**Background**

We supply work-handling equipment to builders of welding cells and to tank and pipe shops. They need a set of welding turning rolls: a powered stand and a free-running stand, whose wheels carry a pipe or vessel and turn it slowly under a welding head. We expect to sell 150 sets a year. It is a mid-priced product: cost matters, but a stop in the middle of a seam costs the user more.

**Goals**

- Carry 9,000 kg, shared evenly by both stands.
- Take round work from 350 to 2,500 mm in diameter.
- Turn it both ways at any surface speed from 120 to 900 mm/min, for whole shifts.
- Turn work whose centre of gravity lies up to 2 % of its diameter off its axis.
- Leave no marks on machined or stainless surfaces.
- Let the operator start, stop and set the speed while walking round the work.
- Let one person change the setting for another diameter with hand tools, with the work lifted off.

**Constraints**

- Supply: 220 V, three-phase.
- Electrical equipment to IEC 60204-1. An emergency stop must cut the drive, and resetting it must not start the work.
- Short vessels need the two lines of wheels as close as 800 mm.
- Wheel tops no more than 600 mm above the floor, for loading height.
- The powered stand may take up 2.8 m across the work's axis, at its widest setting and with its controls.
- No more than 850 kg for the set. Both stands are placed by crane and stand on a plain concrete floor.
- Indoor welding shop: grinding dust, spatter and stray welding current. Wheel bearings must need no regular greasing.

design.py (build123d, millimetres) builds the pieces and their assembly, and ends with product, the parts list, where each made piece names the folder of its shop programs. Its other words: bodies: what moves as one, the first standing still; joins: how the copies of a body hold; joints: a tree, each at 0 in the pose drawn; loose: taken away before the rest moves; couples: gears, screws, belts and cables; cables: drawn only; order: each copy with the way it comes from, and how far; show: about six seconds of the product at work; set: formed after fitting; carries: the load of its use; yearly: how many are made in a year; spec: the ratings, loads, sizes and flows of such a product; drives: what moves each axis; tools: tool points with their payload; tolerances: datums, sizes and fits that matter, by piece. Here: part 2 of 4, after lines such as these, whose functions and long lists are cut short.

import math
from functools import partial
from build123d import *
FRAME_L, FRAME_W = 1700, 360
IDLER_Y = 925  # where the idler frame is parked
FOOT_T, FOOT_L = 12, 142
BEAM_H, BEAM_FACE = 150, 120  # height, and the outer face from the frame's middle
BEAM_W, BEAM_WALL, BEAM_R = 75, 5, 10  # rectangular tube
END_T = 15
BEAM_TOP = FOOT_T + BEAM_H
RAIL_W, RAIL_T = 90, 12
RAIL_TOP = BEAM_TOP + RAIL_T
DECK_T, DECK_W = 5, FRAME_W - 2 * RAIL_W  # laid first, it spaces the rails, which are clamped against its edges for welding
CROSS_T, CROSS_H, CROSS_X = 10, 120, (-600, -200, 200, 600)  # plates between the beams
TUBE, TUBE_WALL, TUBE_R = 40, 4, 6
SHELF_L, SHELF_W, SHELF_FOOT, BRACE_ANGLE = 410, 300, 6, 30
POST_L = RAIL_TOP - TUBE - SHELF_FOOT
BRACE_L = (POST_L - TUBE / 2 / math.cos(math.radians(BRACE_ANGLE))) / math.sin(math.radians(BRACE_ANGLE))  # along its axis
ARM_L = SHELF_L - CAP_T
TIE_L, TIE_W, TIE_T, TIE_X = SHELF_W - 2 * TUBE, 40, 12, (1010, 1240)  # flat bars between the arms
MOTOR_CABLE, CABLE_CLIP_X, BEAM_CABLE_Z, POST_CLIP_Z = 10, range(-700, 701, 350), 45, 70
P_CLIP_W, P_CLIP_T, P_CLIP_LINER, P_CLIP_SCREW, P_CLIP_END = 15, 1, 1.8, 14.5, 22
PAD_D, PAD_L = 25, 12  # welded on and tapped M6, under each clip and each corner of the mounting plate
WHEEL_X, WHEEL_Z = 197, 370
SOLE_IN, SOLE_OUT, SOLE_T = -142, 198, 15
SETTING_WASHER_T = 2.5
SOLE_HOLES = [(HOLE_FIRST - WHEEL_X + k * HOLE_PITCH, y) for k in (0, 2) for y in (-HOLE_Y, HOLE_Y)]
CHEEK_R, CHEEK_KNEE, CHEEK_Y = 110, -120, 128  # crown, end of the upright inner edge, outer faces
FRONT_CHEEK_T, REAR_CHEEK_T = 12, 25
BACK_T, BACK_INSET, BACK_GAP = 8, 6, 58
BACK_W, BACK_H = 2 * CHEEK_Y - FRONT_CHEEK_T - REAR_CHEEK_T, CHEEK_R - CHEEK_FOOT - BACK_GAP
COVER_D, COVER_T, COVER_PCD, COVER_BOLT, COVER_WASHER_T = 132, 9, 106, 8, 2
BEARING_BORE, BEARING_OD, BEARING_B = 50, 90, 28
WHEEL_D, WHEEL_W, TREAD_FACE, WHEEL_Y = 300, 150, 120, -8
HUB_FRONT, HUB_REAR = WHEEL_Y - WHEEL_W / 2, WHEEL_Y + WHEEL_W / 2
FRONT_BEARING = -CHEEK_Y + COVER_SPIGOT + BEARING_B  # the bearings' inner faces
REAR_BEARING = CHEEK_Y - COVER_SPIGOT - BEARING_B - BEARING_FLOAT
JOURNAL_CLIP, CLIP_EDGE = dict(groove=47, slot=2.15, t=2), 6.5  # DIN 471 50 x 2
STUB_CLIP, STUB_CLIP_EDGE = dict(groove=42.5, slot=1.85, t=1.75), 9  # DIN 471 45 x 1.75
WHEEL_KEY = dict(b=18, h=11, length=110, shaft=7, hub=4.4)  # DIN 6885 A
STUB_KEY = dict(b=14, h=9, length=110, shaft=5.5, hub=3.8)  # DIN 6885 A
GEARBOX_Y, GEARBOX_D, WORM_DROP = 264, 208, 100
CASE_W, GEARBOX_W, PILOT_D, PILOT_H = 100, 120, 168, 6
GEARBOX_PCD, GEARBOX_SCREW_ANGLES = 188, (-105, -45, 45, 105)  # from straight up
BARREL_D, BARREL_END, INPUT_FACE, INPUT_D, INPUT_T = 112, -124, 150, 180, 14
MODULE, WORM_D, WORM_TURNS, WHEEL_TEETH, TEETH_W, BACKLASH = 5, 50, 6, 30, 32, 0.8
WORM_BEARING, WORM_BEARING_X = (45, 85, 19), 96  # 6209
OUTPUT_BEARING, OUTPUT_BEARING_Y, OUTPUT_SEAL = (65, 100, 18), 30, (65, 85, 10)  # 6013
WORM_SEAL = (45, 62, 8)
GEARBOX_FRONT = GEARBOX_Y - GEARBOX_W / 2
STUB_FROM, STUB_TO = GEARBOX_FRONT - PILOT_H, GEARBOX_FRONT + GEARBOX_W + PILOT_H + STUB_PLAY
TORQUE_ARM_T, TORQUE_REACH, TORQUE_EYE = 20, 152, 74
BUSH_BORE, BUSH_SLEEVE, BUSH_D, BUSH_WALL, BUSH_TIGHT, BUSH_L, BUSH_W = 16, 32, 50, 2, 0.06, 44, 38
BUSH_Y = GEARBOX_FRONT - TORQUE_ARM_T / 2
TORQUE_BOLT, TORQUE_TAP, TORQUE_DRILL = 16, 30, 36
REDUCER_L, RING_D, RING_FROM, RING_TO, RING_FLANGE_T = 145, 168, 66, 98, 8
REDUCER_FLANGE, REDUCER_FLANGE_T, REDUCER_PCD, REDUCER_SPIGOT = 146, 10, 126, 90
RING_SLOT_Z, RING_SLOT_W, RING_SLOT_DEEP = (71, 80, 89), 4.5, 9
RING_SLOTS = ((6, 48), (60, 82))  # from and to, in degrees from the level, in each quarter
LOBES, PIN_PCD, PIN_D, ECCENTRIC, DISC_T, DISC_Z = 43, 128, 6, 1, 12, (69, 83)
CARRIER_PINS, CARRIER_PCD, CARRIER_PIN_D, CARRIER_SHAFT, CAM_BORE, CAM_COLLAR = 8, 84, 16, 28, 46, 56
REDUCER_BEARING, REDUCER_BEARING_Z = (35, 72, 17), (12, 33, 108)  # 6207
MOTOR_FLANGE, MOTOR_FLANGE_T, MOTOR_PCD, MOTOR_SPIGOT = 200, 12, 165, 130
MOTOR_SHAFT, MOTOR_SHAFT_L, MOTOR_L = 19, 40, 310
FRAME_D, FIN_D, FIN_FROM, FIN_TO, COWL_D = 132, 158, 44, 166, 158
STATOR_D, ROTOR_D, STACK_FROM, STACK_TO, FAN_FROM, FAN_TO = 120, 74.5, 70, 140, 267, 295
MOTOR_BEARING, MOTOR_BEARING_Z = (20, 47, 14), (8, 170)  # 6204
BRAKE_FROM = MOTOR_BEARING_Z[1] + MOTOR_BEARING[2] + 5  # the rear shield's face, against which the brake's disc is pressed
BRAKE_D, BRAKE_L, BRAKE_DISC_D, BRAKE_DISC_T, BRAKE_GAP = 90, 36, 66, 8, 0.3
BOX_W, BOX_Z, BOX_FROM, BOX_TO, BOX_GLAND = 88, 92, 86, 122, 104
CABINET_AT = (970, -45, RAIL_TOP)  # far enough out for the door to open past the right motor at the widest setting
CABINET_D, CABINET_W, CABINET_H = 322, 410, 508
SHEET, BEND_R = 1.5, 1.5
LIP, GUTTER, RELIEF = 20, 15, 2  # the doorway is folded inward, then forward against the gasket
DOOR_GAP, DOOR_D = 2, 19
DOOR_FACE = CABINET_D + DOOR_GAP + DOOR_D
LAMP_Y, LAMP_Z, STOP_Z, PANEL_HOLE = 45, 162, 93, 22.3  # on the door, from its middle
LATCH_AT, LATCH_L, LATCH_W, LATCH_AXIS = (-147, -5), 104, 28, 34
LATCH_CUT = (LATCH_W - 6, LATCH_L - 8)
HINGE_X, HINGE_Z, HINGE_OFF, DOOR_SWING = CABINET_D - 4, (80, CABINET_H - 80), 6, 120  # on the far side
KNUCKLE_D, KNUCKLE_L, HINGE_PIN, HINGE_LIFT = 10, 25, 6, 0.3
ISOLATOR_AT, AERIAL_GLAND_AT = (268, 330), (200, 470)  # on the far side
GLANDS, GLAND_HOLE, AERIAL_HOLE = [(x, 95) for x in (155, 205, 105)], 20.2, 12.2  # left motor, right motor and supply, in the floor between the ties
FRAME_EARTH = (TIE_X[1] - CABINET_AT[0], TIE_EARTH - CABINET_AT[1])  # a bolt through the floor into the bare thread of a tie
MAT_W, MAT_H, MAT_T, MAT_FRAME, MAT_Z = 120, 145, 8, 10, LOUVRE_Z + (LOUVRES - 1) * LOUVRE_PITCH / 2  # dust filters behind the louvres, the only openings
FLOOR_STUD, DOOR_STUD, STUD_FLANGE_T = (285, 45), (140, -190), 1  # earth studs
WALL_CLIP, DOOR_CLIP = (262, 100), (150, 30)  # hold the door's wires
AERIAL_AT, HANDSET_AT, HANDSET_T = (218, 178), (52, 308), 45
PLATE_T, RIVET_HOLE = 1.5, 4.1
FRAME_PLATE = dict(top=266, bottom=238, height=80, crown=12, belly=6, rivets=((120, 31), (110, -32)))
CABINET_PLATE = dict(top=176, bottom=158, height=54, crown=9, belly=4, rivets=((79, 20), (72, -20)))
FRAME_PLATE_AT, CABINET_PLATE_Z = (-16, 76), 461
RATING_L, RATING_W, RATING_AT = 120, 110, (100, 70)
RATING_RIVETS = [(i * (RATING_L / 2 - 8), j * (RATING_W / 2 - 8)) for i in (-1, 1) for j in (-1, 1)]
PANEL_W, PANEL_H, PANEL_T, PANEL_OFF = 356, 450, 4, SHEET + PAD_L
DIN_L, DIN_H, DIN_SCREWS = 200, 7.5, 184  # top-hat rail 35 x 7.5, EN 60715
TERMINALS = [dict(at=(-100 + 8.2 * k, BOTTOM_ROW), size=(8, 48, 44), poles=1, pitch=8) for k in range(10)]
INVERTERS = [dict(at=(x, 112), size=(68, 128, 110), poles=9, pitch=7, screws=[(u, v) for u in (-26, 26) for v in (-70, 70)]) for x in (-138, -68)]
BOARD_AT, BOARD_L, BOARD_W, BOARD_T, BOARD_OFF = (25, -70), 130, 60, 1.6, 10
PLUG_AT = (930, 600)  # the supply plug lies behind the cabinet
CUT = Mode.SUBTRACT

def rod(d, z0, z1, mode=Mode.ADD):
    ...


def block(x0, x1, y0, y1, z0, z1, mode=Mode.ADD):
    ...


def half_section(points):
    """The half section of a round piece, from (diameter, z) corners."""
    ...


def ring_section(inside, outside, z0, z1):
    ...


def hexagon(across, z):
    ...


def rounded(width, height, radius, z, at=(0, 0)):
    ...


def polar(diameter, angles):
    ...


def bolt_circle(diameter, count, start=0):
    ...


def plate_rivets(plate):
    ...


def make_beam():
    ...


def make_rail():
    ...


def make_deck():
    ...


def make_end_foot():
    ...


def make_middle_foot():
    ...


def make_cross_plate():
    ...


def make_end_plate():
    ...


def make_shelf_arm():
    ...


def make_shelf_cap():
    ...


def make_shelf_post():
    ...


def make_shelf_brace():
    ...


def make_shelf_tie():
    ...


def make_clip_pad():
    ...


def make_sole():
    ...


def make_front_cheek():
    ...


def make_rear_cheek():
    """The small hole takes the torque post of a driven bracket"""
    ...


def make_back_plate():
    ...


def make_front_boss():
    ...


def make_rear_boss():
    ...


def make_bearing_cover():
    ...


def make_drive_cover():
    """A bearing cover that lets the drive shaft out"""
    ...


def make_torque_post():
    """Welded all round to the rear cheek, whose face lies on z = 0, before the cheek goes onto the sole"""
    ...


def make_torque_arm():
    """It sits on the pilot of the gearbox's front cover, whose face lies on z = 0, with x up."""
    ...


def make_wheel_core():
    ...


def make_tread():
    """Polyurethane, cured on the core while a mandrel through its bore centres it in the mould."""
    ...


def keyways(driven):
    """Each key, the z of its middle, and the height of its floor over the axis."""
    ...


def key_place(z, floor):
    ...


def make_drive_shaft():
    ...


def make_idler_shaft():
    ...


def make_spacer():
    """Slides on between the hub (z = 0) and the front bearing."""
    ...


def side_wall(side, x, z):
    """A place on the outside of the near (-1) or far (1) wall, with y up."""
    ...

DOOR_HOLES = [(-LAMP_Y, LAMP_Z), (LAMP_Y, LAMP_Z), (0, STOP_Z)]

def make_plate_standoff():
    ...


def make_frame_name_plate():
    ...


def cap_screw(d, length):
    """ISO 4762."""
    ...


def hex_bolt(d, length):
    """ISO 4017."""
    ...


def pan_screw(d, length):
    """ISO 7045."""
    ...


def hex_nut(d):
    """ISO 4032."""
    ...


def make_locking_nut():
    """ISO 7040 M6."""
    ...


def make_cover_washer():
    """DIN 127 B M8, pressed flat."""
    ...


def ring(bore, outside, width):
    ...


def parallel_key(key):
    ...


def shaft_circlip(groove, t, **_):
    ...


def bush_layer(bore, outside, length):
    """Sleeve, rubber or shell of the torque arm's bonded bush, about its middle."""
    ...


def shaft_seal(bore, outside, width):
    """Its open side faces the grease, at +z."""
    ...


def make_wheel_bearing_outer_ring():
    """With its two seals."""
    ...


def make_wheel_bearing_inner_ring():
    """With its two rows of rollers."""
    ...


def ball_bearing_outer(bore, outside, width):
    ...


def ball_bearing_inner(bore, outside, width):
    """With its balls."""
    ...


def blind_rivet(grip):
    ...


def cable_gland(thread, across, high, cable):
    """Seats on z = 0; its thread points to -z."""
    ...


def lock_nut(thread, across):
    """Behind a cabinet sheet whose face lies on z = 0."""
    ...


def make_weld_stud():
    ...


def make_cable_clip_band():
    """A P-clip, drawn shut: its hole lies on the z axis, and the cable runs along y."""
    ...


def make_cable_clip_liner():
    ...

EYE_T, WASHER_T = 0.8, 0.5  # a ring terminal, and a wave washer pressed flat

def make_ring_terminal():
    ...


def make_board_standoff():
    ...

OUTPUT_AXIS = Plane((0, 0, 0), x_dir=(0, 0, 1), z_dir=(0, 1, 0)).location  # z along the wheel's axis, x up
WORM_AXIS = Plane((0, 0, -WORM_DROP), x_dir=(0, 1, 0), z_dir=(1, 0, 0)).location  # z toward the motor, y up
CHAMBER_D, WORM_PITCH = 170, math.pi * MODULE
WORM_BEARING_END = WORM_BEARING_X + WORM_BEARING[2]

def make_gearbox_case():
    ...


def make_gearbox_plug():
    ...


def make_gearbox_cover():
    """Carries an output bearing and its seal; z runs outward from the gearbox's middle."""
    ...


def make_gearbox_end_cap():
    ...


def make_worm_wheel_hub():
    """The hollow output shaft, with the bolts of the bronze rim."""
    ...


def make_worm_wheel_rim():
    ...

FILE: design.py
def make_worm():
    """One start, right-handed; its hollow end takes the reducer's keyed shaft."""
    root, tip, slope = WORM_D / 2 - 1.2 * MODULE, WORM_D / 2 + MODULE, math.tan(math.radians(20))
    half = lambda r: WORM_PITCH / 4 - BACKLASH / 4 - (r - WORM_D / 2) * slope
    start = -(WORM_TURNS / 2 - 0.25) * WORM_PITCH
    with BuildSketch(Plane.XZ) as tooth:
        Polygon(*[(r, start + way * half(r)) for r, way in ((root - 1, -1), (tip, -1), (tip, 1), (root - 1, 1))], align=None)
    turn = Solid.sweep(tooth.sketch.face(), Helix(WORM_PITCH, WORM_PITCH, WORM_D / 2, center=(0, 0, start)), is_frenet=True)
    journal, end = WORM_BEARING[0], INPUT_FACE - 6
    with BuildPart() as worm:
        revolve(half_section([
            (0, -WORM_BEARING_END), (journal, -WORM_BEARING_END), (journal, -WORM_BEARING_X), (journal + 9, -WORM_BEARING_X), (journal + 9, 8 - WORM_BEARING_X), (2 * root, 24 - WORM_BEARING_X),
            (2 * root, WORM_BEARING_X - 24), (journal + 9, WORM_BEARING_X - 8), (journal + 9, WORM_BEARING_X), (journal, WORM_BEARING_X), (journal, end),
            (CARRIER_SHAFT, end), (CARRIER_SHAFT, end - 48), (0, end - 48)]), Axis.Z)
        block(-4, 4, 0, CARRIER_SHAFT / 2 + 3.3, end - 48, end, CUT)
        for k in range(WORM_TURNS):
            add(turn.moved(Pos(0, 0, k * WORM_PITCH)))
    return worm.part


# ---------------------------------------------------------------- cycloidal reducer (bought

RING_BOLTS = bolt_circle(RING_D - 18, 4)


def make_reducer_housing():
    _, seat, _ = REDUCER_BEARING
    wall = RING_FROM - RING_FLANGE_T
    with BuildPart() as housing:
        revolve(half_section([
            (52, -4), (REDUCER_SPIGOT - 0.06, -4), (REDUCER_SPIGOT - 0.06, 0), (REDUCER_FLANGE, 0), (REDUCER_FLANGE, REDUCER_FLANGE_T), (90, REDUCER_FLANGE_T), (90, 44), (124, 50), (130, wall),
            (RING_D, wall), (RING_D, RING_FROM), (112, RING_FROM), (112, 53), (seat, 53), (seat, REDUCER_BEARING_Z[0]), (52, REDUCER_BEARING_Z[0])]), Axis.Z)
        for turn, high, low in ((0, 66, 66), (90, 72, 60), (180, 66, 66), (270, 72, 60)):  # cooling fins, clear of the four bolts; those above and below slope
            with BuildSketch(*[Rot(0, 0, turn) * Plane.XZ.offset(y).location for y in (-22, -11, 0, 11, 22)]):
                Polygon((38, REDUCER_FLANGE_T), (high, REDUCER_FLANGE_T), (low, 52), (38, 52), align=None)
            extrude(amount=2, both=True)
        for x, y in RING_BOLTS:
            extrude(hexagon(10, wall).moved(Pos(x, y)), -4)
        with Locations(*bolt_circle(REDUCER_PCD, 4, 45)):
            rod(9, 0, REDUCER_FLANGE_T, CUT)
    return housing.part


def make_reducer_ring():
    """The slotted casing, with its ring pins and oil plug."""
    arcs = [(turn + start, end - start) for turn in (0, 180) for a, b in RING_SLOTS for start, end in ((a, b), (180 - b, 180 - a))]
    with BuildPart() as casing:
        rod(RING_D, RING_FROM, RING_TO)
        for z in RING_SLOT_Z:
            for start, arc in arcs:
                revolve(ring_section(RING_D - 2 * RING_SLOT_DEEP, RING_D + 2, z, z + RING_SLOT_W).rotate(Axis.Z, start), Axis.Z, arc, mode=CUT)
        Hole(PIN_PCD / 2)
        with PolarLocations(PIN_PCD / 2, LOBES + 1):
            rod(PIN_D, RING_FROM, RING_TO)
        with Locations(Pos(0, 0, (RING_FROM + RING_TO) / 2) * Rot(-90, 0, 0)):
            rod(10, RING_D / 2 - 4, RING_D / 2 + 3)
            rod(14, RING_D / 2 + 3, RING_D / 2 + 6)
    return casing.part


def make_reducer_motor_flange():
    """Takes an IEC 80 B5 motor."""
    _, seat, width = REDUCER_BEARING
    wall, back, shoulder = RING_TO + RING_FLANGE_T, REDUCER_L - 15, REDUCER_BEARING_Z[2]
    with BuildPart() as flange:
        revolve(half_section([
            (60, RING_TO), (RING_D, RING_TO), (RING_D, wall), (124, wall), (124, back - 8), (144, back), (MOTOR_FLANGE - 4, back), (MOTOR_FLANGE, back + 2), (MOTOR_FLANGE, REDUCER_L),
            (MOTOR_SPIGOT, REDUCER_L), (MOTOR_SPIGOT, REDUCER_L - 5), (104, REDUCER_L - 5), (100, shoulder + width), (seat, shoulder + width), (seat, shoulder), (60, shoulder)]), Axis.Z)
        with Locations(*bolt_circle(MOTOR_PCD, 4, 45)):
            rod(10, back, REDUCER_L, CUT)
    return flange.part


def make_cycloid_disc():
    def point(t):
        pins = LOBES + 1
        centre = Vector(math.cos(t), math.sin(t)) * (PIN_PCD / 2) - Vector(math.cos(pins * t), math.sin(pins * t)) * ECCENTRIC
        outward = Vector(math.cos(t), math.sin(t)) * (PIN_PCD / 2) - Vector(math.cos(pins * t), math.sin(pins * t)) * (pins * ECCENTRIC)
        return centre - outward.normalized() * (PIN_D / 2 + 0.15)

    lobe, hollow = 2 * math.pi / LOBES, 0.12
    with BuildPart() as disc:
        with BuildSketch():
            with BuildLine():
                for k in range(LOBES):
                    ThreePointArc(*[point((k + f) * lobe) for f in (-hollow, 0, hollow)])
                    ThreePointArc(*[point((k + f) * lobe) for f in (hollow, 0.5, 1 - hollow)])
            make_face()
            Circle(CAM_BORE / 2, mode=CUT)
            with PolarLocations(CARRIER_PCD / 2, CARRIER_PINS):
                Circle(CARRIER_PIN_D / 2 + ECCENTRIC + 0.1, mode=CUT)
        extrude(amount=DISC_T)
    return disc.part


def make_reducer_carrier():
    """The slow shaft with its key, and the sleeved pins that the discs push round."""
    journal = REDUCER_BEARING[0]
    shoulder = REDUCER_BEARING_Z[1] + REDUCER_BEARING[2]
    with BuildPart() as carrier:
        revolve(half_section([
            (0, -50), (CARRIER_SHAFT - 2, -50), (CARRIER_SHAFT - 0.03, -49), (CARRIER_SHAFT - 0.03, -4), (journal, -4), (journal, shoulder), (44, shoulder), (44, 55),
            (106, 55), (106, DISC_Z[0] - 0.2), (CAM_COLLAR + 2, DISC_Z[0] - 0.2), (CAM_COLLAR + 2, DISC_Z[0] - 2.4), (20.1, DISC_Z[0] - 2.4), (20.1, 55), (0, 55)]), Axis.Z)
        block(-4, 4, 0, CARRIER_SHAFT / 2 + 3, -46, -10)
        with PolarLocations(CARRIER_PCD / 2, CARRIER_PINS):
            rod(CARRIER_PIN_D, DISC_Z[0] - 1, DISC_Z[1] + DISC_T + 1)
    return carrier.part


def make_reducer_eccentric():
    """The fast shaft: two cams with their rollers, half a turn apart, and the bore for the motor's shaft."""
    end, roller = REDUCER_L - 5, 6
    with BuildPart() as shaft:
        rod(20, 56, DISC_Z[0])
        rod(CAM_COLLAR, DISC_Z[0] - 2.2, DISC_Z[0] - 0.2)
        rod(CAM_COLLAR, DISC_Z[0] + DISC_T + 0.2, DISC_Z[1] - 0.2)
        rod(28, DISC_Z[0], DISC_Z[1] + DISC_T + 0.2)
        rod(CAM_BORE + 4, DISC_Z[1] + DISC_T + 0.2, RING_TO + 1)
        rod(42, RING_TO + 1, REDUCER_BEARING_Z[2])
        rod(REDUCER_BEARING[0], REDUCER_BEARING_Z[2], end)
        for z, way in zip(DISC_Z, (1, -1)):
            with Locations((way * ECCENTRIC, 0)):
                rod(CAM_BORE - 2 * roller + 0.6, z, z + DISC_T)
                with PolarLocations((CAM_BORE - roller) / 2 - 0.03, 16):
                    rod(roller, z + 0.5, z + DISC_T - 0.5)
        rod(MOTOR_SHAFT + 0.02, REDUCER_L - MOTOR_SHAFT_L - 2, end, CUT)
        block(-3, 3, 0, MOTOR_SHAFT / 2 + 2.8, REDUCER_L - MOTOR_SHAFT_L - 2, end, CUT)
    return shaft.part


# ---------------------------------------------------------------- motor (bought

def make_motor_flange():
    _, seat, width = MOTOR_BEARING
    z = MOTOR_BEARING_Z[0]
    with BuildPart() as flange:
        revolve(half_section([
            (22, -3.5), (MOTOR_SPIGOT - 0.03, -3.5), (MOTOR_SPIGOT - 0.03, 0), (MOTOR_FLANGE, 0), (MOTOR_FLANGE, MOTOR_FLANGE_T - 2), (MOTOR_FLANGE - 4, MOTOR_FLANGE_T),
            (FRAME_D - 12, MOTOR_FLANGE_T), (FRAME_D + 2, 26), (FRAME_D + 4, FIN_FROM), (STATOR_D, FIN_FROM), (STATOR_D - 2, 26), (STATOR_D - 20, 10), (seat + 14, 10),
            (seat + 10, z + width), (seat, z + width), (seat, z), (22, z)]), Axis.Z)
        with PolarLocations(FRAME_D / 2 + 3, 4):  # lugs of the tie screws
            rod(16, MOTOR_FLANGE_T, FIN_FROM)
        with Locations(*bolt_circle(MOTOR_PCD, 4, 45)):
            rod(12, 0, MOTOR_FLANGE_T, CUT)
    return flange.part


def make_motor_frame():
    with BuildPart() as frame:
        with BuildSketch(Plane.XY.offset(FIN_FROM)):
            with GridLocations(1, 11, 1, 9):
                Rectangle(FIN_D, 2.6)
            with Locations((0, -FIN_D / 4), (0, FIN_D / 4)):
                with GridLocations(11, 1, 9, 1):
                    Rectangle(2.6, FIN_D / 2)
            Circle(FIN_D / 2, mode=Mode.INTERSECT)
            Circle(FRAME_D / 2)
        extrude(amount=FIN_TO - FIN_FROM)
        block(-38, 38, 50, BOX_FROM, BOX_Z - 38, BOX_Z + 38)  # seat of the terminal box
        for side in (-1, 1):  # pads for feet
            for z in (FIN_FROM + 6, (FIN_FROM + FIN_TO) / 2 - 11, FIN_TO - 28):
                block(side * 26, side * 50, -72, -40, z, z + 22)
        Hole(STATOR_D / 2)
        with Locations(Pos(0, 0, BOX_Z) * Rot(-90, 0, 0)):
            rod(24, 0, BOX_FROM, CUT)  # for the winding's leads
    return frame.part


def make_motor_rating_plate():
    with BuildPart() as plate:
        block(-FIN_D / 2 - 1, -FIN_D / 2, -20, 28, FIN_FROM + 4, FIN_FROM + 104)
        with Locations(*[Pos(0, 4, FIN_FROM + z) * Plane.YZ.location for z in (10, 98)]):
            rod(4, -FIN_D / 2 - 2, -FIN_D / 2 - 1)  # its rivets
    return plate.part


def make_motor_rear_shield():
    _, seat, width = MOTOR_BEARING
    z = MOTOR_BEARING_Z[1]
    with BuildPart() as shield:
        revolve(half_section([
            (STATOR_D, FIN_TO), (FRAME_D + 2, FIN_TO), (FRAME_D, z + 10), (FRAME_D - 24, z + width + 5), (22, z + width + 5), (22, z + width), (seat, z + width), (seat, z),
            (seat + 10, z), (seat + 12, z + width), (STATOR_D - 18, z + width), (STATOR_D, z + 8)]), Axis.Z)
        with PolarLocations(0, 4):  # carry the cowl
            block(FRAME_D / 2 - 4, COWL_D / 2 - 1.2, -3, 3, FIN_TO, FIN_TO + 12)
    return shield.part


def make_motor_cowl():
    with BuildPart() as cowl:
        rod(COWL_D, FIN_TO, MOTOR_L)
        fillet(cowl.edges().sort_by(Axis.Z)[-1], 18)
        offset(amount=-1.1, openings=cowl.faces().sort_by(Axis.Z)[0])
        with BuildSketch(Plane.XY.offset(MOTOR_L)):  # air grille
            with Locations(*[(x, y) for x in range(-50, 51, 10) for y in range(-50, 51, 10) if math.hypot(x, y) < 55]):
                Rectangle(7.5, 7.5)
        extrude(amount=-2, mode=CUT)
        with Locations(*[Rot(0, 0, a) * Pos(0, 0, FIN_TO + 6) * Plane.YZ.location for a in range(0, 360, 90)]):
            rod(8, COWL_D / 2 - 0.5, COWL_D / 2 + 2.5)  # its screws
    return cowl.part


def make_motor_stator():
    with BuildPart() as stator:
        rod(STATOR_D, STACK_FROM, STACK_TO)
        Hole(ROTOR_D / 2 + 0.3)
        with PolarLocations(0, 24):
            block(ROTOR_D / 2 + 2, ROTOR_D / 2 + 14, -2.5, 2.5, STACK_FROM, STACK_TO, CUT)
    return stator.part


def make_motor_winding():
    with BuildPart() as winding:
        for z in (STACK_FROM - 22, STACK_TO):
            with Locations((0, 0, z)):
                add(ring(ROTOR_D + 3, ROTOR_D + 34, 22))
        fillet(winding.edges().group_by(Axis.Z)[0] + winding.edges().group_by(Axis.Z)[-1], 6)
        with PolarLocations(0, 24):
            block(ROTOR_D / 2 + 3, ROTOR_D / 2 + 13, -2, 2, STACK_FROM, STACK_TO)
    return winding.part


def make_motor_rotor():
    journal, _, width = MOTOR_BEARING
    front, rear = MOTOR_BEARING_Z[0] + width, MOTOR_BEARING_Z[1]
    with BuildPart() as rotor:
        revolve(half_section([
            (0, -MOTOR_SHAFT_L), (MOTOR_SHAFT - 2, -MOTOR_SHAFT_L), (MOTOR_SHAFT, 1 - MOTOR_SHAFT_L), (MOTOR_SHAFT, 0), (journal, 0), (journal, front), (26, front), (26, STACK_FROM),
            (52, STACK_FROM), (54, STACK_FROM - 8), (70, STACK_FROM - 8), (ROTOR_D, STACK_FROM), (ROTOR_D, STACK_TO), (70, STACK_TO + 8), (54, STACK_TO + 8), (52, STACK_TO),
            (26, STACK_TO), (26, rear), (journal, rear), (journal, FAN_TO), (0, FAN_TO)]), Axis.Z)
        block(-3, 3, 0, MOTOR_SHAFT / 2 + 2.5, 4 - MOTOR_SHAFT_L, -6)  # key
    return rotor.part


def make_motor_fan():
    with BuildPart() as fan:
        rod(34, FAN_FROM, FAN_TO)
        rod(124, FAN_FROM, FAN_FROM + 2)
        with PolarLocations(0, 9):
            block(15, 66, -1, 1, FAN_FROM + 1, FAN_TO - 2)
        rod(MOTOR_BEARING[0], 0, MOTOR_L, CUT)
    return fan.part


def make_motor_brake():
    """Magnet and armature plate on three pillars, drawn open; without power, springs press the disc against the rear shield."""
    armature = BRAKE_FROM + BRAKE_DISC_T + 2 * BRAKE_GAP
    with BuildPart() as brake:
        rod(BRAKE_D, armature, armature + BRAKE_L)
        with PolarLocations(BRAKE_D / 2 - 6, 3):
            rod(9, BRAKE_FROM, armature + 1)
        rod(MOTOR_BEARING[0] + 4, BRAKE_FROM, armature + BRAKE_L, CUT)
    return brake.part


def make_motor_terminal_box():
    """z up from the motor's axis; its gland points to +x."""
    with BuildPart() as box:
        extrude(rounded(BOX_W, BOX_W, 8, BOX_FROM), BOX_TO - BOX_FROM)
        extrude(rounded(BOX_W + 8, BOX_W + 8, 8, BOX_TO), -6)  # rim
        with BuildSketch(Plane.YZ.offset(-BOX_W / 2)) as pad:  # for a second gland
            with Locations((0, BOX_TO)):
                Rectangle(BOX_W - 20, BOX_TO - BOX_FROM - 2, align=(Align.CENTER, Align.MAX))
            chamfer(pad.vertices().group_by(Axis.Y)[0], 7)
        extrude(amount=-4)
        extrude(rounded(BOX_W - 6, BOX_W - 6, 5, BOX_FROM + 3), BOX_TO - BOX_FROM, mode=CUT)
        block(-28, 4, -26, 26, BOX_FROM + 3, BOX_GLAND - 6)  # terminal board
        with Locations((-12, 0)):
            with GridLocations(18, 17, 2, 3):
                rod(7, BOX_GLAND - 6, BOX_GLAND + 6)
        with Locations(Pos(0, 0, BOX_GLAND) * Plane.YZ.offset(BOX_W / 2).location):
            add(cable_gland(20, 24, 24, 10.4))
            rod(10.4, -10, 0, CUT)
    return box.part


def make_motor_terminal_lid():
    with BuildPart() as lid:
        extrude(rounded(BOX_W + 10, BOX_W + 10, 9, BOX_TO), 8)
        extrude(rounded(BOX_W - 4, BOX_W - 4, 16, BOX_TO + 8), 4)
        chamfer(lid.edges().group_by(Axis.Z)[-1], 3)
        extrude(rounded(BOX_W - 8, BOX_W - 8, 14, BOX_TO), 7, mode=CUT)
        with GridLocations(BOX_W - 4, BOX_W - 4, 2, 2):  # its screws, each in a recess
            rod(20, BOX_TO + 8, BOX_TO + 12, CUT)
            rod(8, BOX_TO + 8, BOX_TO + 10.5)
    return lid.part


# ---------------------------------------------------------------- door fittings (bought): z = 0 on the sheet's face, y up

def make_hinge_leaf(way):
    """Flag hinge about z; the lower leaf (way -1) grips the pin, the upper one (1) turns on it"""
    with BuildPart() as leaf:
        rod(KNUCKLE_D, 0, way * KNUCKLE_L)
        block(way * 2, way * 22, -HINGE_OFF, 2 - HINGE_OFF, way * 0.5, way * KNUCKLE_L)
        block(0, way * 5, 1 - HINGE_OFF, -2, way * 0.5, way * KNUCKLE_L)
        if way < 0:
            with Locations(Rot(0, 0, DOOR_SWING)):  # stops the door
                block(0, 14, 2 - HINGE_OFF, 2, -8, 0)
                block(8, 14, 2 - HINGE_OFF, 2, 0, 8)
        rod(HINGE_PIN + 0.1 * (way > 0), 0, way * KNUCKLE_L, CUT)
    return leaf.part


def make_hinge_pin():
    """Its knurled end is driven into the lower leaf, and its head keeps the door from being lifted off"""
    neck = KNUCKLE_L + HINGE_LIFT
    with BuildPart() as pin:
        revolve(half_section([(0, -KNUCKLE_L), (HINGE_PIN - 1, -KNUCKLE_L), (HINGE_PIN + 0.04, 1 - KNUCKLE_L), (HINGE_PIN + 0.04, 0), (HINGE_PIN, 0), (HINGE_PIN, neck),
                              (KNUCKLE_D, neck), (KNUCKLE_D, neck + 1.5), (HINGE_PIN, neck + 3), (0, neck + 3)]), Axis.Z)
    return pin.part


def make_louvre_filter():
    with BuildPart() as mat:
        extrude(rounded(MAT_W, MAT_H, 2, -SHEET), -MAT_T)
    return mat.part


def make_filter_frame():
    """Magnetic; it is pulled off when the mat is to be washed"""
    with BuildPart() as frame:
        extrude(rounded(MAT_W + 2 * MAT_FRAME, MAT_H + 2 * MAT_FRAME, 4, -SHEET), -MAT_T)
        add(make_louvre_filter(), mode=CUT)
    return frame.part


GASKET_W, GASKET_T = 12, 6.5


def make_door_gasket():
    """At its free thickness; the gutter's edge presses 2 mm into it"""
    width, height = (size - 2 * LIP + SHEET for size in (CABINET_W, CABINET_H))
    with BuildPart() as gasket:
        extrude(rounded(width + GASKET_W, height + GASKET_W, 10, -SHEET), -GASKET_T)
        extrude(rounded(width - GASKET_W, height - GASKET_W, 2, -SHEET), -GASKET_T, mode=CUT)
    return gasket.part


TONGUE_Z, LATCH_BODY = -DOOR_D - DOOR_GAP - SHEET, [size - 0.3 for size in LATCH_CUT]


def make_latch_housing():
    with BuildPart() as housing:
        extrude(rounded(LATCH_W, LATCH_L, 3, 0), 5)
        chamfer(housing.edges().group_by(Axis.Z)[-1], 1.2)
        extrude(rounded(*LATCH_BODY, 2, 0), TONGUE_Z + 0.2)
        with Locations((0, -13)):  # seam round the folding grip
            block(-9, 9, -33, 33, 4, 5, CUT)
            block(-8, 8, -32, 32, 4, 5)
        with Locations((0, LATCH_AXIS)):
            Hole(6.05)
            rod(17.2, 3, 5, CUT)
    return housing.part


def make_latch_clamp():
    with BuildPart() as clamp:
        extrude(rounded(LATCH_W + 4, LATCH_L, 2, -SHEET), -3)
        extrude(rounded(*LATCH_BODY, 2, -SHEET), -3, mode=CUT)
    return clamp.part


def make_latch_spindle():
    with BuildPart() as spindle:
        rod(17, 3, 6)
        rod(12, TONGUE_Z, 3)
        block(-4, 4, -4, 4, TONGUE_Z - 3, TONGUE_Z)
        block(-1, 1, -5, 5, 2, 6, CUT)  # for the key
    return spindle.part


def make_latch_tongue():
    with BuildPart() as tongue:
        with BuildSketch(Plane.XY.offset(TONGUE_Z)):
            with Locations((-20, 0)):
                SlotOverall(60, 18)
            Rectangle(8, 8, mode=CUT)
        extrude(amount=-3)
        top = tongue.faces().sort_by(Axis.Z)[-1]
        chamfer(top.outer_wire().edges(), 3.2, 2.4, reference=top)  # the ramp that draws the door onto its gasket
    return tongue.part


def make_loom_clip():
    with BuildPart() as clip:
        extrude(rounded(26, 20, 2, 0), 2)
        block(-7.5, 7.5, -4, 4, 2, 10)
        block(-5.5, 5.5, -4, 4, 2, 8, CUT)
    return clip.part


def make_legend_holder():
    with BuildPart() as holder:
        extrude(rounded(30, 52, 2, 0, (0, 10)), 2)
        block(-15, 15, 17, 36, 2, 5)
        block(-12, 12, 20, 33, 4.4, 5, CUT)
        Hole(PANEL_HOLE / 2)
    return holder.part


BARREL_L = 14


def barrel_neck(mode=Mode.ADD):
    """The grooved end of a 22 mm barrel, over which the contacts snap."""
    rod(21, -BARREL_L - 2, -BARREL_L, mode)
    rod(22, -BARREL_L - 4, -BARREL_L - 2, mode)


def panel_barrel(seat, collar):
    """The front of a 22 mm lamp or button; its collar seats at z = seat."""
    with BuildPart() as barrel:
        rod(29.5, seat, seat + collar)
        rod(22, -BARREL_L, seat)
        barrel_neck()
    return barrel.part


def make_contact_block():
    with BuildPart() as contacts:
        block(-14, 14, -19, 19, -47, -BARREL_L)
        barrel_neck(CUT)
        with GridLocations(12, 38, 2, 2):
            block(-2.2, 2.2, -5, 5, -40.2, -35.8, CUT)  # wire entries
    return contacts.part


def make_lens():
    with BuildPart() as lens:
        rod(28, 8, 17)
        fillet(lens.edges().sort_by(Axis.Z)[-1], 3.5)
    return lens.part


def make_stop_head():
    with BuildPart() as head:
        rod(40, 29, 39)
        fillet(head.edges().sort_by(Axis.Z)[-1], 6)
        rod(31, 9, 29)
    return head.part


def make_isolator_grip():
    with BuildPart() as grip:
        extrude(rounded(48, 48, 4, 0), 7)
        rod(30, 7, 13)
        block(-5, 5, -19, 19, 13, 27)
        rod(22, -BARREL_L, 0)
        barrel_neck()
    return grip.part


ISOLATOR_POLES = (-28, -40, -52)


def make_isolator_switch():
    with BuildPart() as switch:
        block(-22, 22, -22, 22, -62, -BARREL_L)
        barrel_neck(CUT)
        with Locations(*[(0, y, z) for y in (-22, 22) for z in ISOLATOR_POLES]):
            Box(4.4, 10, 4.4, mode=CUT)  # wire entries
    return switch.part


def make_aerial():
    with BuildPart() as aerial:
        with BuildSketch(Plane.XZ):
            with BuildLine():
                Polyline((2.2, 52), (1, 52), (1, 82), (5, 85), (5, 96), (1, 100), (1, 161), (2, 161), (2, 172), (0, 172), (0, 0), (16, 0), (16, 5))
                ThreePointArc((16, 5), (8.5, 9), (5, 18))
                Line((5, 18), (2.2, 52))
            make_face()
        revolve(axis=Axis.Z)
    return aerial.part


def make_supply_plug():
    """NEMA L15-20P, lying along z"""
    with BuildPart() as plug:
        revolve(half_section([(12, 20), (12, 0), (30, 0), (44, 22), (48, 24), (48, 85), (0, 85), (0, 20)]), Axis.Z)
        with PolarLocations(12.5, 4):
            block(-0.8, 0.8, -4, 4, 85, 104)
    return plug.part


# ---------------------------------------------------------------- radio handset (bought): its back lies on z = 0, y up

HANDSET_SIDE = [(38, -116), (46, -108), (46, -80), (43, -74), (46, 42), (51, 54), (51, 92), (47, 102)]
DISPLAY, KEYPAD = (84, 42, 9, 72), (74, 144, 7, -27)  # width, height, corner, middle
STEM_D, STEM_L, SHORT_STEM = 12, 12, 4  # of the controls
MAGNET_D, MAGNET_T, HANDSET_MAGNETS = 40, 3, [(0, y) for y in (-75, -25, 25, 75)]
HANDSET_FACE = HANDSET_T - 4
ROCKER_AT, TOGGLE_AT, KNOB_AT, TOP_BUTTONS = (20, 24), (-15, -20), (2, -68), (-12, 18)


def handset_outline(inset, z):
    with BuildSketch(Plane.XY.offset(z)) as outline:
        side = [(x - inset, y - math.copysign(inset, y) * (abs(y) > 100)) for x, y in HANDSET_SIDE]
        Polygon(*side, *[(-x, y) for x, y in side[::-1]], align=None)
        fillet(outline.vertices(), 7 - inset / 2)
    return outline.sketch


def handset_seats():
    with Locations(ROCKER_AT, TOGGLE_AT, KNOB_AT):
        rod(STEM_D, HANDSET_FACE - 3, HANDSET_FACE + 1, CUT)


def handset_pockets(button_d):
    """For the top buttons and the magnets."""
    with Locations(*[Pos(x, 0, HANDSET_T / 2) * Rot(-90, 0, 0) for x in TOP_BUTTONS]):
        rod(button_d, 90, 104, CUT)
    with Locations(*HANDSET_MAGNETS):
        rod(MAGNET_D, 0, MAGNET_T, CUT)


def make_handset_boot():
    with BuildPart() as boot:
        extrude(handset_outline(0, 0), HANDSET_T)
        fillet(boot.edges().group_by(Axis.Z)[-1], 3)
        for side in (-1, 1):
            with BuildSketch(Plane.XY.offset(3)) as ear:  # guards of the top buttons
                Polygon((side * 30, 98), (side * 47, 98), (side * 44, 118), (side * 34, 118), align=None)
                fillet(ear.vertices().group_by(Axis.Y)[-1], 3)
            extrude(amount=HANDSET_T - 8, dir=(0, 0, 1))
            for x, y in [(50, 68), (50, 76), (50, 84), (45, -88), (45, -95), (45, -102)]:  # grip ribs
                with Locations((side * x, y)):
                    rod(5, 4, HANDSET_T - 5)
            block(side * 12, side * 32, -119, -114, 4, HANDSET_T - 5)
        extrude(handset_outline(4, 2), HANDSET_FACE - 2, mode=CUT)
        for width, height, corner, y in (DISPLAY, KEYPAD):
            extrude(rounded(width, height, corner, HANDSET_FACE, (0, y)), 5, mode=CUT)
        handset_pockets(16)
    return boot.part


def make_handset_case():
    with BuildPart() as case:
        extrude(handset_outline(4, 2), HANDSET_FACE - 2)
        extrude(handset_outline(6.5, 4.5), HANDSET_FACE - 7, mode=CUT)
        with GridLocations(56, 170, 2, 2):
            rod(7, 4.5, 26)  # pillars of the board
        extrude(rounded(58, 18, 1, HANDSET_FACE, (0, DISPLAY[3] + 1)), -3, mode=CUT)
        handset_seats()
        handset_pockets(STEM_D)
    return case.part


def make_handset_board():
    with BuildPart() as board:
        extrude(rounded(68, 186, 4, 26), 1.6)
        block(-31, 31, 60, 86, 27.6, 36)  # display
        block(-12, 12, 30, 52, 22, 26)  # radio
    return board.part


def make_handset_battery():
    with BuildPart() as cells:
        block(-17, 17, -80, -22, 4.5, 9)
        with Locations(*[Pos(x, -51, 13) * Rot(90, 0, 0) for x in (-7.5, 7.5)]):
            Cylinder(7.1, 50.5)
    return cells.part


def make_handset_display():
    with BuildPart() as display:
        extrude(rounded(58, 18, 1, HANDSET_FACE, (0, DISPLAY[3] + 1)), -1)
    return display.part


def make_handset_keypad():
    width, height, corner, y = KEYPAD
    with BuildPart() as keypad:
        extrude(rounded(width, height, corner, HANDSET_FACE, (0, y)), 0.6)
        with Locations((*KNOB_AT, HANDSET_FACE)):
            with PolarLocations(22, 11, -45, 297):  # the ticks of the speed scale
                block(-2, 2, -0.4, 0.4, 0.3, 0.6, CUT)
        handset_seats()
    return keypad.part


def handset_control(outline, stem=0):
    with BuildPart() as control:
        revolve(half_section([(0, 0), *outline, (0, outline[-1][1])]), Axis.Z)
        if stem:
            rod(STEM_D, -stem, 0)
    return control.part


def make_handset_rocker():
    with BuildPart() as rocker:
        add(handset_control([(15, 0), (15, 2), (11, 4)]))
        rod(8, -3, 0)
        rod(9, -4, -3)  # barb
    return rocker.part


def make_rocker_bezel():
    with BuildPart() as bezel:
        add(handset_control([(26, 0), (26, 4), (22, 7)], STEM_L))
        rod(8, 4, 7, CUT)
        rod(9.4, 2, 4, CUT)
    return bezel.part


def make_handset_knob():
    with BuildPart() as knob:
        add(handset_control([(36, 0), (36, 3), (32, 4), (31, 16)], STEM_L))
        with PolarLocations(19, 8):
            rod(9, 4, 16, CUT)
    return knob.part


def make_handset_strap():
    """A flat loop of webbing, hanging from z = 0."""
    with BuildPart() as strap:
        with BuildSketch(Plane.YZ):
            with Locations((0, -128)):
                SlotOverall(200, 7, rotation=90)
                SlotOverall(197.6, 4.6, rotation=90, mode=CUT)
        extrude(amount=5.5, both=True)
        block(-6, 6, -4.5, 4.5, -34, -16)  # buckle
        rod(4, -16, 0)
    return strap.part


# ---------------------------------------------------------------- switchgear (bought): z = 0 on the mounting plate

WIRE_Z = 28  # height of the wire entries


def make_din_rail():
    with BuildPart() as rail:
        with BuildSketch(Plane.YZ):
            half = [(13.5, 0), (13.5, DIN_H - 1), (17.5, DIN_H - 1), (17.5, DIN_H), (12.5, DIN_H), (12.5, 1)]
            Polygon(*half, *[(-y, z) for y, z in half[::-1]], align=None)
        extrude(amount=DIN_L / 2, both=True)
        with GridLocations(DIN_SCREWS, 1, 2, 1):
            Hole(2.25)
    return rail.part


def din_device(size, poles, pitch, levers=0, **_):
    """A stepped case that clips over the rail's lips, with a screw terminal for each pole above and below."""
    width, height, depth = size
    step = max(0.65 * depth, WIRE_Z + 8)
    with BuildPart() as device:
        block(-width / 2, width / 2, -height / 2, height / 2, 4, step)
        block(-width / 2, width / 2, -min(22.5, height / 5 + 5), min(22.5, height / 5 + 5), step, depth)
        block(-width / 2, width / 2, -16.7, 16.7, 4, DIN_H, CUT)
        block(-width / 2, width / 2, -17.5, 17.5, DIN_H - 1, DIN_H, CUT)
        with GridLocations(pitch, height, poles, 2):
            block(-2.2, 2.2, -5, 5, WIRE_Z - 2.2, WIRE_Z + 2.2, CUT)
        with GridLocations(pitch, height - 12, poles, 2):
            rod(5, step - 3, step, CUT)
        if levers:
            block(-levers / 2, levers / 2, 0, 7, depth, depth + 7)
    return device.part


def screwed_device(size, screws, poles, pitch, **_):
    """A case on a base plate, with wire entries above and below."""
    width, height, depth = size
    with BuildPart() as device:
        extrude(rounded(width, height, 3, 0), depth)
        extrude(rounded(max(width, 2 * max(x for x, _ in screws) + 12), max(height, 2 * max(y for _, y in screws) + 12), 3, 0), 2)
        with Locations(*screws):
            rod(4.5, 0, 2, CUT)
        with GridLocations(pitch, height, poles, 2):
            block(-2.2, 2.2, -5, 5, WIRE_Z - 2.2, WIRE_Z + 2.2, CUT)
    return device.part


def make_inverter():
    width, height, depth = INVERTERS[0]["size"]
    with BuildPart() as inverter:
        add(screwed_device(**INVERTERS[0]))
        with GridLocations(8, 1, 8, 1):  # channels of the heat sink
            block(-2.5, 2.5, -height / 2, height / 2, 8, 22, CUT)
        extrude(rounded(58, 66, 3, depth, (0, 24)), 6)  # keypad
        block(-24, 24, 36, 52, depth + 5, depth + 6, CUT)
        with Locations((0, 12)):
            with GridLocations(18, 16, 3, 2):
                rod(10, depth + 6, depth + 8)
    return inverter.part


# ---------------------------------------------------------------- places

BACKWARD = Rot(180, 0, 0)
SIDES, FRAMES = (-1, 1), (0, IDLER_Y)
STATIONS = [(side, y) for y in FRAMES for side in SIDES]  # left and right driven, left and right idler
AXLES = [Pos(side * WHEEL_X, y, WHEEL_Z) * OUTPUT_AXIS for side, y in STATIONS]
FRONT_FACES = [axle * Pos(0, 0, -CHEEK_Y) * BACKWARD for axle in AXLES]
REAR_FACES = [axle * Pos(0, 0, CHEEK_Y) for axle in AXLES]
COVERS = FRONT_FACES + REAR_FACES[2:]
COVER_BOLTS = [face * Pos(*at, COVER_T) for face in COVERS + REAR_FACES[:2] for at in bolt_circle(COVER_PCD, 4)]
BUSHES = [axle * Pos(-TORQUE_REACH, 0, BUSH_Y) for axle in AXLES[:2]]
WHEEL_BEARINGS = [axle * Pos(0, 0, z) for axle in AXLES for z in (FRONT_BEARING - BEARING_B, REAR_BEARING)]
SETTING_SCREWS = [(side * (WHEEL_X + x), y + dy) for side, y in STATIONS for x, dy in SOLE_HOLES]


def outward(side, y, z):
    """In line with a wheel's axis, with x toward the frame's nearer end."""
    return Pos(side * WHEEL_X, y, z) * Rot(0, 0, 90 - 90 * side)


GEARBOXES = [outward(side, GEARBOX_Y, WHEEL_Z) for side in SIDES]
GEARBOX_SIDES = [gearbox * OUTPUT_AXIS * way for gearbox in GEARBOXES for way in (Pos(), BACKWARD)]
WORMS = [gearbox * WORM_AXIS for gearbox in GEARBOXES]
REDUCERS = [worm * Pos(0, 0, INPUT_FACE) for worm in WORMS]
MOTORS = [reducer * Pos(0, 0, REDUCER_L) for reducer in REDUCERS]
DISCS = [reducer * Rot(0, 0, turn) * Pos(ECCENTRIC, 0, z) for reducer in REDUCERS for turn, z in zip((0, 180), DISC_Z)]
OUTPUT_BEARINGS = [place * Pos(0, 0, OUTPUT_BEARING_Y) for place in GEARBOX_SIDES]
WORM_BEARINGS = [worm * Pos(0, 0, z) for worm in WORMS for z in (-WORM_BEARING_END, WORM_BEARING_X)]

CARRIER_BEARINGS = [reducer * Pos(0, 0, z) for reducer in REDUCERS for z in REDUCER_BEARING_Z[:2]]
CAM_BEARINGS = [reducer * Pos(0, 0, REDUCER_BEARING_Z[2]) for reducer in REDUCERS]
MOTOR_BEARINGS = [motor * Pos(0, 0, z) for motor in MOTORS for z in MOTOR_BEARING_Z]
TERMINAL_BOXES = [Pos((motor * Pos(0, 0, BOX_Z)).position) * Rot(0, 0, 90) for motor in MOTORS]

SHELF_X, SHELF_Y, SHELF_Z = FRAME_L / 2, (SHELF_W - TUBE) / 2, RAIL_TOP - TUBE / 2
BRACES = [Pos(SHELF_X + TUBE, side * SHELF_Y, RAIL_TOP - TUBE - BRACE_L * math.sin(math.radians(BRACE_ANGLE))) * Rot(90, 0, BRACE_ANGLE) * Pos(BRACE_L / 2, 0, 0) for side in SIDES]
CLIP_PADS = [Pos(x, BEAM_FACE, BEAM_CABLE_Z + P_CLIP_SCREW) * OUTPUT_AXIS for x in CABLE_CLIP_X] + [Pos(SHELF_X + TUBE / 2, SHELF_W / 2, POST_CLIP_Z) * OUTPUT_AXIS * Rot(0, 0, -90)]
CABLE_CLIPS = [pad * Pos(0, 0, PAD_L) for pad in CLIP_PADS]
FRAME_SIGN = Pos(FRAME_PLATE_AT[0], -BEAM_FACE, FRAME_PLATE_AT[1]) * Plane.XZ.location

CABINET = Pos(CABINET_AT)
ROOF = CABINET * Pos(0, 0, CABINET_H)
DOOR = CABINET * Pos(DOOR_FACE, 0, CABINET_H / 2) * Plane.YZ.location
PANEL = CABINET * Pos(PANEL_OFF + PANEL_T, 0, CABINET_H / 2) * Plane.YZ.location
HINGES = [CABINET * Pos(HINGE_X, CABINET_W / 2 + HINGE_OFF, z) for z in HINGE_Z]
LATCH = DOOR * Pos(LATCH_AT)
CONTROLS = [DOOR * Pos(at) for at in DOOR_HOLES]  # power lamp, reset button, stop button
ISOLATOR = CABINET * side_wall(1, *ISOLATOR_AT)
FLOOR_GLANDS = [CABINET * Pos(at) * BACKWARD for at in GLANDS]
AERIAL_GLAND = CABINET * side_wall(1, *AERIAL_GLAND_AT)
STUDS = [CABINET * Pos(*FLOOR_STUD, SHEET), DOOR * Pos(*DOOR_STUD, -SHEET) * BACKWARD]
LUGS = [STUDS[0] * Pos(0, 0, STUD_FLANGE_T) * Rot(0, 0, 180), STUDS[0] * Pos(0, 0, STUD_FLANGE_T + EYE_T) * Rot(0, 0, 90), STUDS[1] * Pos(0, 0, STUD_FLANGE_T) * Rot(0, 0, -90),
        CABINET * Pos(*FRAME_EARTH, SHEET) * Rot(0, 0, 180)]  # cabinet, both ends of the door's strap, frame
LOOM_CLIPS = [place * Pos(0, 0, -SHEET) * Rot(0, 180, 0) for place in (CABINET * side_wall(1, *WALL_CLIP), DOOR * Pos(DOOR_CLIP))]
MATS = [CABINET * side_wall(side, CABINET_D / 2, MAT_Z) for side in SIDES]
CABINET_SIGN = CABINET * side_wall(-1, CABINET_D / 2, CABINET_PLATE_Z)
RATING = ROOF * Pos(RATING_AT)
SHEET_RIVETS = [CABINET_SIGN * Pos(*at, PLATE_T) for at in plate_rivets(CABINET_PLATE)] + [RATING * Pos(*at, PLATE_T) for at in RATING_RIVETS]
HANDSET = CABINET * side_wall(-1, *HANDSET_AT)
KEYPAD_FACE = HANDSET * Pos(0, 0, HANDSET_FACE + 0.6)
HANDSET_TOP = [HANDSET * Pos(x, HANDSET_SIDE[-1][1] - 4, HANDSET_T / 2) * Rot(-90, 0, 0) for x in TOP_BUTTONS]
BOARD = PANEL * Pos(*BOARD_AT, BOARD_OFF)
PLUG = Pos(*PLUG_AT, 24) * Rot(0, -90, 0)


def on_panel(device):
    return PANEL * Pos(device["at"])


if __name__ == "__main__":
    beam, rail, deck, end_plate, cross_plate = make_beam(), make_rail(), make_deck(), make_end_plate(), make_cross_plate()
    end_foot, middle_foot = make_end_foot(), make_middle_foot()
    post, arm, arm_cap, brace, tie = make_shelf_post(), make_shelf_arm(), make_shelf_cap(), make_shelf_brace(), make_shelf_tie()
    sole, front_cheek, rear_cheek, back_plate = make_sole(), make_front_cheek(), make_rear_cheek(), make_back_plate()
    front_boss, rear_boss, cover, drive_cover = make_front_boss(), make_rear_boss(), make_bearing_cover(), make_drive_cover()
    torque_post, torque_arm, torque_bolt = make_torque_post(), make_torque_arm(), hex_bolt(TORQUE_BOLT, 70)
    bush_sleeve, bush_rubber, bush_shell = bush_layer(BUSH_BORE + 0.2, BUSH_SLEEVE, BUSH_L), bush_layer(BUSH_SLEEVE, BUSH_D - 2 * BUSH_WALL, BUSH_W - 2), bush_layer(BUSH_D - 2 * BUSH_WALL, BUSH_D + BUSH_TIGHT, BUSH_W)
    core, tread, drive_shaft, idler_shaft, spacer = make_wheel_core(), make_tread(), make_drive_shaft(), make_idler_shaft(), make_spacer()
    outer_ring, inner_ring = make_wheel_bearing_outer_ring(), make_wheel_bearing_inner_ring()
    circlip, stub_circlip = shaft_circlip(**JOURNAL_CLIP), shaft_circlip(**STUB_CLIP)
    worm_seal, output_seal = shaft_seal(*WORM_SEAL), shaft_seal(*OUTPUT_SEAL)
    wheel_key, stub_key = parallel_key(WHEEL_KEY), parallel_key(STUB_KEY)
    setting_screw, setting_nut, bolt_m8, nut_m6 = cap_screw(14, 55), hex_nut(14), hex_bolt(8, 25), make_locking_nut()
    setting_washer, cover_washer = ring(15, 28, SETTING_WASHER_T), make_cover_washer()
    gearbox_screw, motor_screw = cap_screw(10, 140), cap_screw(10, 35)
    floor_screw, plate_screw, device_screw, board_screw = hex_bolt(6, 12), pan_screw(6, 12), pan_screw(4, 8), pan_screw(3, 6)
    case, case_cover, case_cap, case_plug = make_gearbox_case(), make_gearbox_cover(), make_gearbox_end_cap(), make_gearbox_plug()
    hub, rim, worm = make_worm_wheel_hub(), make_worm_wheel_rim(), make_worm()
    housing, casing, input_flange = make_reducer_housing(), make_reducer_ring(), make_reducer_motor_flange()
    disc, carrier, eccentric = make_cycloid_disc(), make_reducer_carrier(), make_reducer_eccentric()
    motor_flange, motor_frame, motor_shield, cowl, motor_plate = make_motor_flange(), make_motor_frame(), make_motor_rear_shield(), make_motor_cowl(), make_motor_rating_plate()
    stator, winding, rotor, fan, box, lid = make_motor_stator(), make_motor_winding(), make_motor_rotor(), make_motor_fan(), make_motor_terminal_box(), make_motor_terminal_lid()
    motor_brake, brake_disc = make_motor_brake(), ring(MOTOR_BEARING[0], BRAKE_DISC_D, BRAKE_DISC_T)
    outer = {size: ball_bearing_outer(*size) for size in (OUTPUT_BEARING, WORM_BEARING, REDUCER_BEARING, MOTOR_BEARING)}
    inner = {size: ball_bearing_inner(*size) for size in outer}
    frame_rivet, sheet_rivet, stud, lug = blind_rivet(PLATE_T + BEAM_WALL), blind_rivet(PLATE_T + SHEET), make_weld_stud(), make_ring_terminal()
    clip_band, clip_liner, hinge_pin, louvre_filter, filter_frame = make_cable_clip_band(), make_cable_clip_liner(), make_hinge_pin(), make_louvre_filter(), make_filter_frame()
    lower_leaf, upper_leaf, gland, gland_nut = make_hinge_leaf(-1), make_hinge_leaf(1), cable_gland(20, 24, 24, 11), lock_nut(20, 26)
    holder, barrel, lens, fixing_ring, contacts = make_legend_holder(), panel_barrel(2, 6), make_lens(), ring(22, 29, 6), make_contact_block()
    clip_pad, plate_standoff, board_standoff, din_rail, loom_clip = make_clip_pad(), make_plate_standoff(), make_board_standoff(), make_din_rail(), make_loom_clip()
    inverter, terminal, magnet = make_inverter(), din_device(**TERMINALS[0]), ring(4, MAGNET_D, MAGNET_T)

    assembly = Compound(children=[
        *[Pos(0, y + side * (BEAM_FACE - BEAM_W / 2), FOOT_T + BEAM_H / 2) * Rot(0, 0, 180 * (side < 0 < y)) * beam for side, y in STATIONS],  # Beam
        *[Pos(0, y + side * (FRAME_W - RAIL_W) / 2, BEAM_TOP) * Rot(0, 0, 90 - 90 * side) * rail for side, y in STATIONS],  # Rail
        *[Pos(0, y, BEAM_TOP + DECK_T / 2) * deck for y in FRAMES],  # Deck
        *[Pos(side * (FRAME_L - END_T) / 2, y, FOOT_T) * Plane.YZ.location * end_plate for side, y in STATIONS],  # End plate
        *[Pos(x, y, BEAM_TOP - CROSS_H / 2) * Plane.YZ.location * cross_plate for y in FRAMES for x in CROSS_X],  # Cross plate
        *[Pos(side * (FRAME_L - FOOT_L) / 2, y, FOOT_T / 2) * end_foot for side, y in STATIONS],  # End foot
        *[Pos(0, y, FOOT_T / 2) * middle_foot for y in FRAMES],  # Middle foot
        *[Pos(SHELF_X + TUBE / 2, side * SHELF_Y, SHELF_FOOT + POST_L / 2) * Rot(0, 90, 0) * post for side in SIDES],  # Shelf post
        *[Pos(SHELF_X + ARM_L / 2, side * SHELF_Y, SHELF_Z) * Rot(90 - 90 * side, 0, 0) * arm for side in SIDES],  # Shelf arm
        *[Pos(SHELF_X + ARM_L, side * SHELF_Y, SHELF_Z) * Plane.YZ.location * arm_cap for side in SIDES],  # Shelf cap
        *[place * brace for place in BRACES],  # Shelf brace
        *[Pos(x, 0, RAIL_TOP - TIE_T / 2) * Rot(0, 0, 90) * tie for x in TIE_X],  # Shelf tie
        FRAME_SIGN * make_frame_name_plate(),  # Frame name plate-1
        *[FRAME_SIGN * Pos(*at, PLATE_T) * frame_rivet for at in plate_rivets(FRAME_PLATE)],  # Long blind rivet
        *[place * clip_pad for place in CLIP_PADS],  # Clip pad
        *[place * clip_band for place in CABLE_CLIPS],  # Cable clip band
        *[place * clip_liner for place in CABLE_CLIPS],  # Cable clip liner
        *[place * Pos(0, 0, 2 * P_CLIP_T) * plate_screw for place in CABLE_CLIPS],  # Clip screw

        *[outward(side, y, RAIL_TOP) * sole for side, y in STATIONS],  # Sole
        *[outward(side, y - CHEEK_Y + FRONT_CHEEK_T / 2, WHEEL_Z) * Plane.XZ.location * front_cheek for side, y in STATIONS],  # Front cheek
        *[outward(side, y + CHEEK_Y - REAR_CHEEK_T / 2, WHEEL_Z) * Plane.XZ.location * rear_cheek for side, y in STATIONS],  # Rear cheek
        *[outward(side, y + (FRONT_CHEEK_T - REAR_CHEEK_T) / 2, WHEEL_Z + CHEEK_R - BACK_H / 2) * Plane.YZ.offset(SOLE_OUT - BACK_INSET - BACK_T / 2).location * back_plate for side, y in STATIONS],  # Back plate
        *[face * front_boss for face in FRONT_FACES],  # Front boss
        *[face * rear_boss for face in REAR_FACES],  # Rear boss
        *[face * Pos(-TORQUE_REACH, 0) * torque_post for face in REAR_FACES[:2]],  # Torque post
        *[face * cover for face in COVERS],  # Bearing cover
        *[face * drive_cover for face in REAR_FACES[:2]],  # Drive cover
        *[place * cover_washer for place in COVER_BOLTS],  # Cover washer
        *[place * Pos(0, 0, COVER_WASHER_T) * bolt_m8 for place in COVER_BOLTS],  # Cover bolt
        *[place * outer_ring for place in WHEEL_BEARINGS],  # Wheel bearing outer ring
        *[Pos(*at, RAIL_TOP + SOLE_T) * setting_washer for at in SETTING_SCREWS],  # Setting washer
        *[Pos(*at, RAIL_TOP + SOLE_T + SETTING_WASHER_T) * setting_screw for at in SETTING_SCREWS],  # Setting screw
        *[Pos(*at, BEAM_TOP) * BACKWARD * setting_nut for at in SETTING_SCREWS],  # Setting nut

        *[axle * Pos(0, 0, WHEEL_Y) * core for axle in AXLES],  # Wheel core
        *[axle * Pos(0, 0, WHEEL_Y) * tread for axle in AXLES],  # Tread
        *[axle * drive_shaft for axle in AXLES[:2]],  # Drive shaft
        *[axle * idler_shaft for axle in AXLES[2:]],  # Idler shaft
        *[axle * key_place(*keyways(True)[0][1:]) * wheel_key for axle in AXLES],  # Wheel key
        *[axle * key_place(*keyways(True)[1][1:]) * stub_key for axle in AXLES[:2]],  # Gearbox key
        *[axle * Pos(0, 0, HUB_FRONT) * BACKWARD * spacer for axle in AXLES],  # Spacer
        *[place * inner_ring for place in WHEEL_BEARINGS],  # Wheel bearing inner ring
        *[axle * Pos(0, 0, z) * circlip for axle in AXLES for z in (FRONT_BEARING - BEARING_B - JOURNAL_CLIP["t"], REAR_BEARING + BEARING_B)],  # Circlip

        *[axle * Pos(0, 0, GEARBOX_FRONT) * torque_arm for axle in AXLES[:2]],  # Torque arm
        *[place * bush_shell for place in BUSHES],  # Arm bush shell
        *[place * bush_rubber for place in BUSHES],  # Arm bush rubber
        *[place * bush_sleeve for place in BUSHES],  # Arm bush sleeve
        *[place * Pos(0, 0, BUSH_L / 2) * torque_bolt for place in BUSHES],  # Arm bolt
        *[axle * Pos(0, 0, STUB_TO) * stub_circlip for axle in AXLES[:2]],  # Gearbox circlip
        *[axle * Pos(*at, GEARBOX_Y + GEARBOX_W / 2) * gearbox_screw for axle in AXLES[:2] for at in polar(GEARBOX_PCD, GEARBOX_SCREW_ANGLES)],  # Gearbox screw
        *[place * case for place in GEARBOXES],  # Gearbox case
        *[place * case_cover for place in GEARBOX_SIDES],  # Gearbox cover
        *[place * case_cap for place in WORMS],  # Gearbox end cap
        *[place * Pos(0, 0, GEARBOX_D / 2 + 3) * case_plug for place in GEARBOXES],  # Gearbox breather
        *[place * Pos(0, 0, GEARBOX_W / 2 + 2) * BACKWARD * output_seal for place in GEARBOX_SIDES],  # Output shaft seal
        *[place * Pos(0, 0, INPUT_FACE - INPUT_T) * BACKWARD * worm_seal for place in WORMS],  # Worm shaft seal
        *[place * outer[OUTPUT_BEARING] for place in OUTPUT_BEARINGS],  # Output bearing outer ring
        *[place * inner[OUTPUT_BEARING] for place in OUTPUT_BEARINGS],  # Output bearing inner ring
        *[place * outer[WORM_BEARING] for place in WORM_BEARINGS],  # Worm bearing outer ring
        *[place * inner[WORM_BEARING] for place in WORM_BEARINGS],  # Worm bearing inner ring
        *[place * OUTPUT_AXIS * hub for place in GEARBOXES],  # Worm wheel hub
        *[place * OUTPUT_AXIS * rim for place in GEARBOXES],  # Worm wheel rim
        *[place * worm for place in WORMS],  # Worm

        *[place * Pos(*at, REDUCER_FLANGE_T) * bolt_m8 for place in REDUCERS for at in bolt_circle(REDUCER_PCD, 4, 45)],  # Reducer bolt
        *[place * housing for place in REDUCERS],  # Reducer housing
        *[place * casing for place in REDUCERS],  # Reducer pin ring
        *[place * input_flange for place in REDUCERS],  # Reducer input flange
        *[place * disc for place in DISCS],  # Cycloid disc
        *[place * carrier for place in REDUCERS],  # Reducer carrier
        *[place * eccentric for place in REDUCERS],  # Reducer eccentric
        *[place * outer[REDUCER_BEARING] for place in CARRIER_BEARINGS],  # Carrier bearing outer ring
        *[place * inner[REDUCER_BEARING] for place in CARRIER_BEARINGS],  # Carrier bearing inner ring
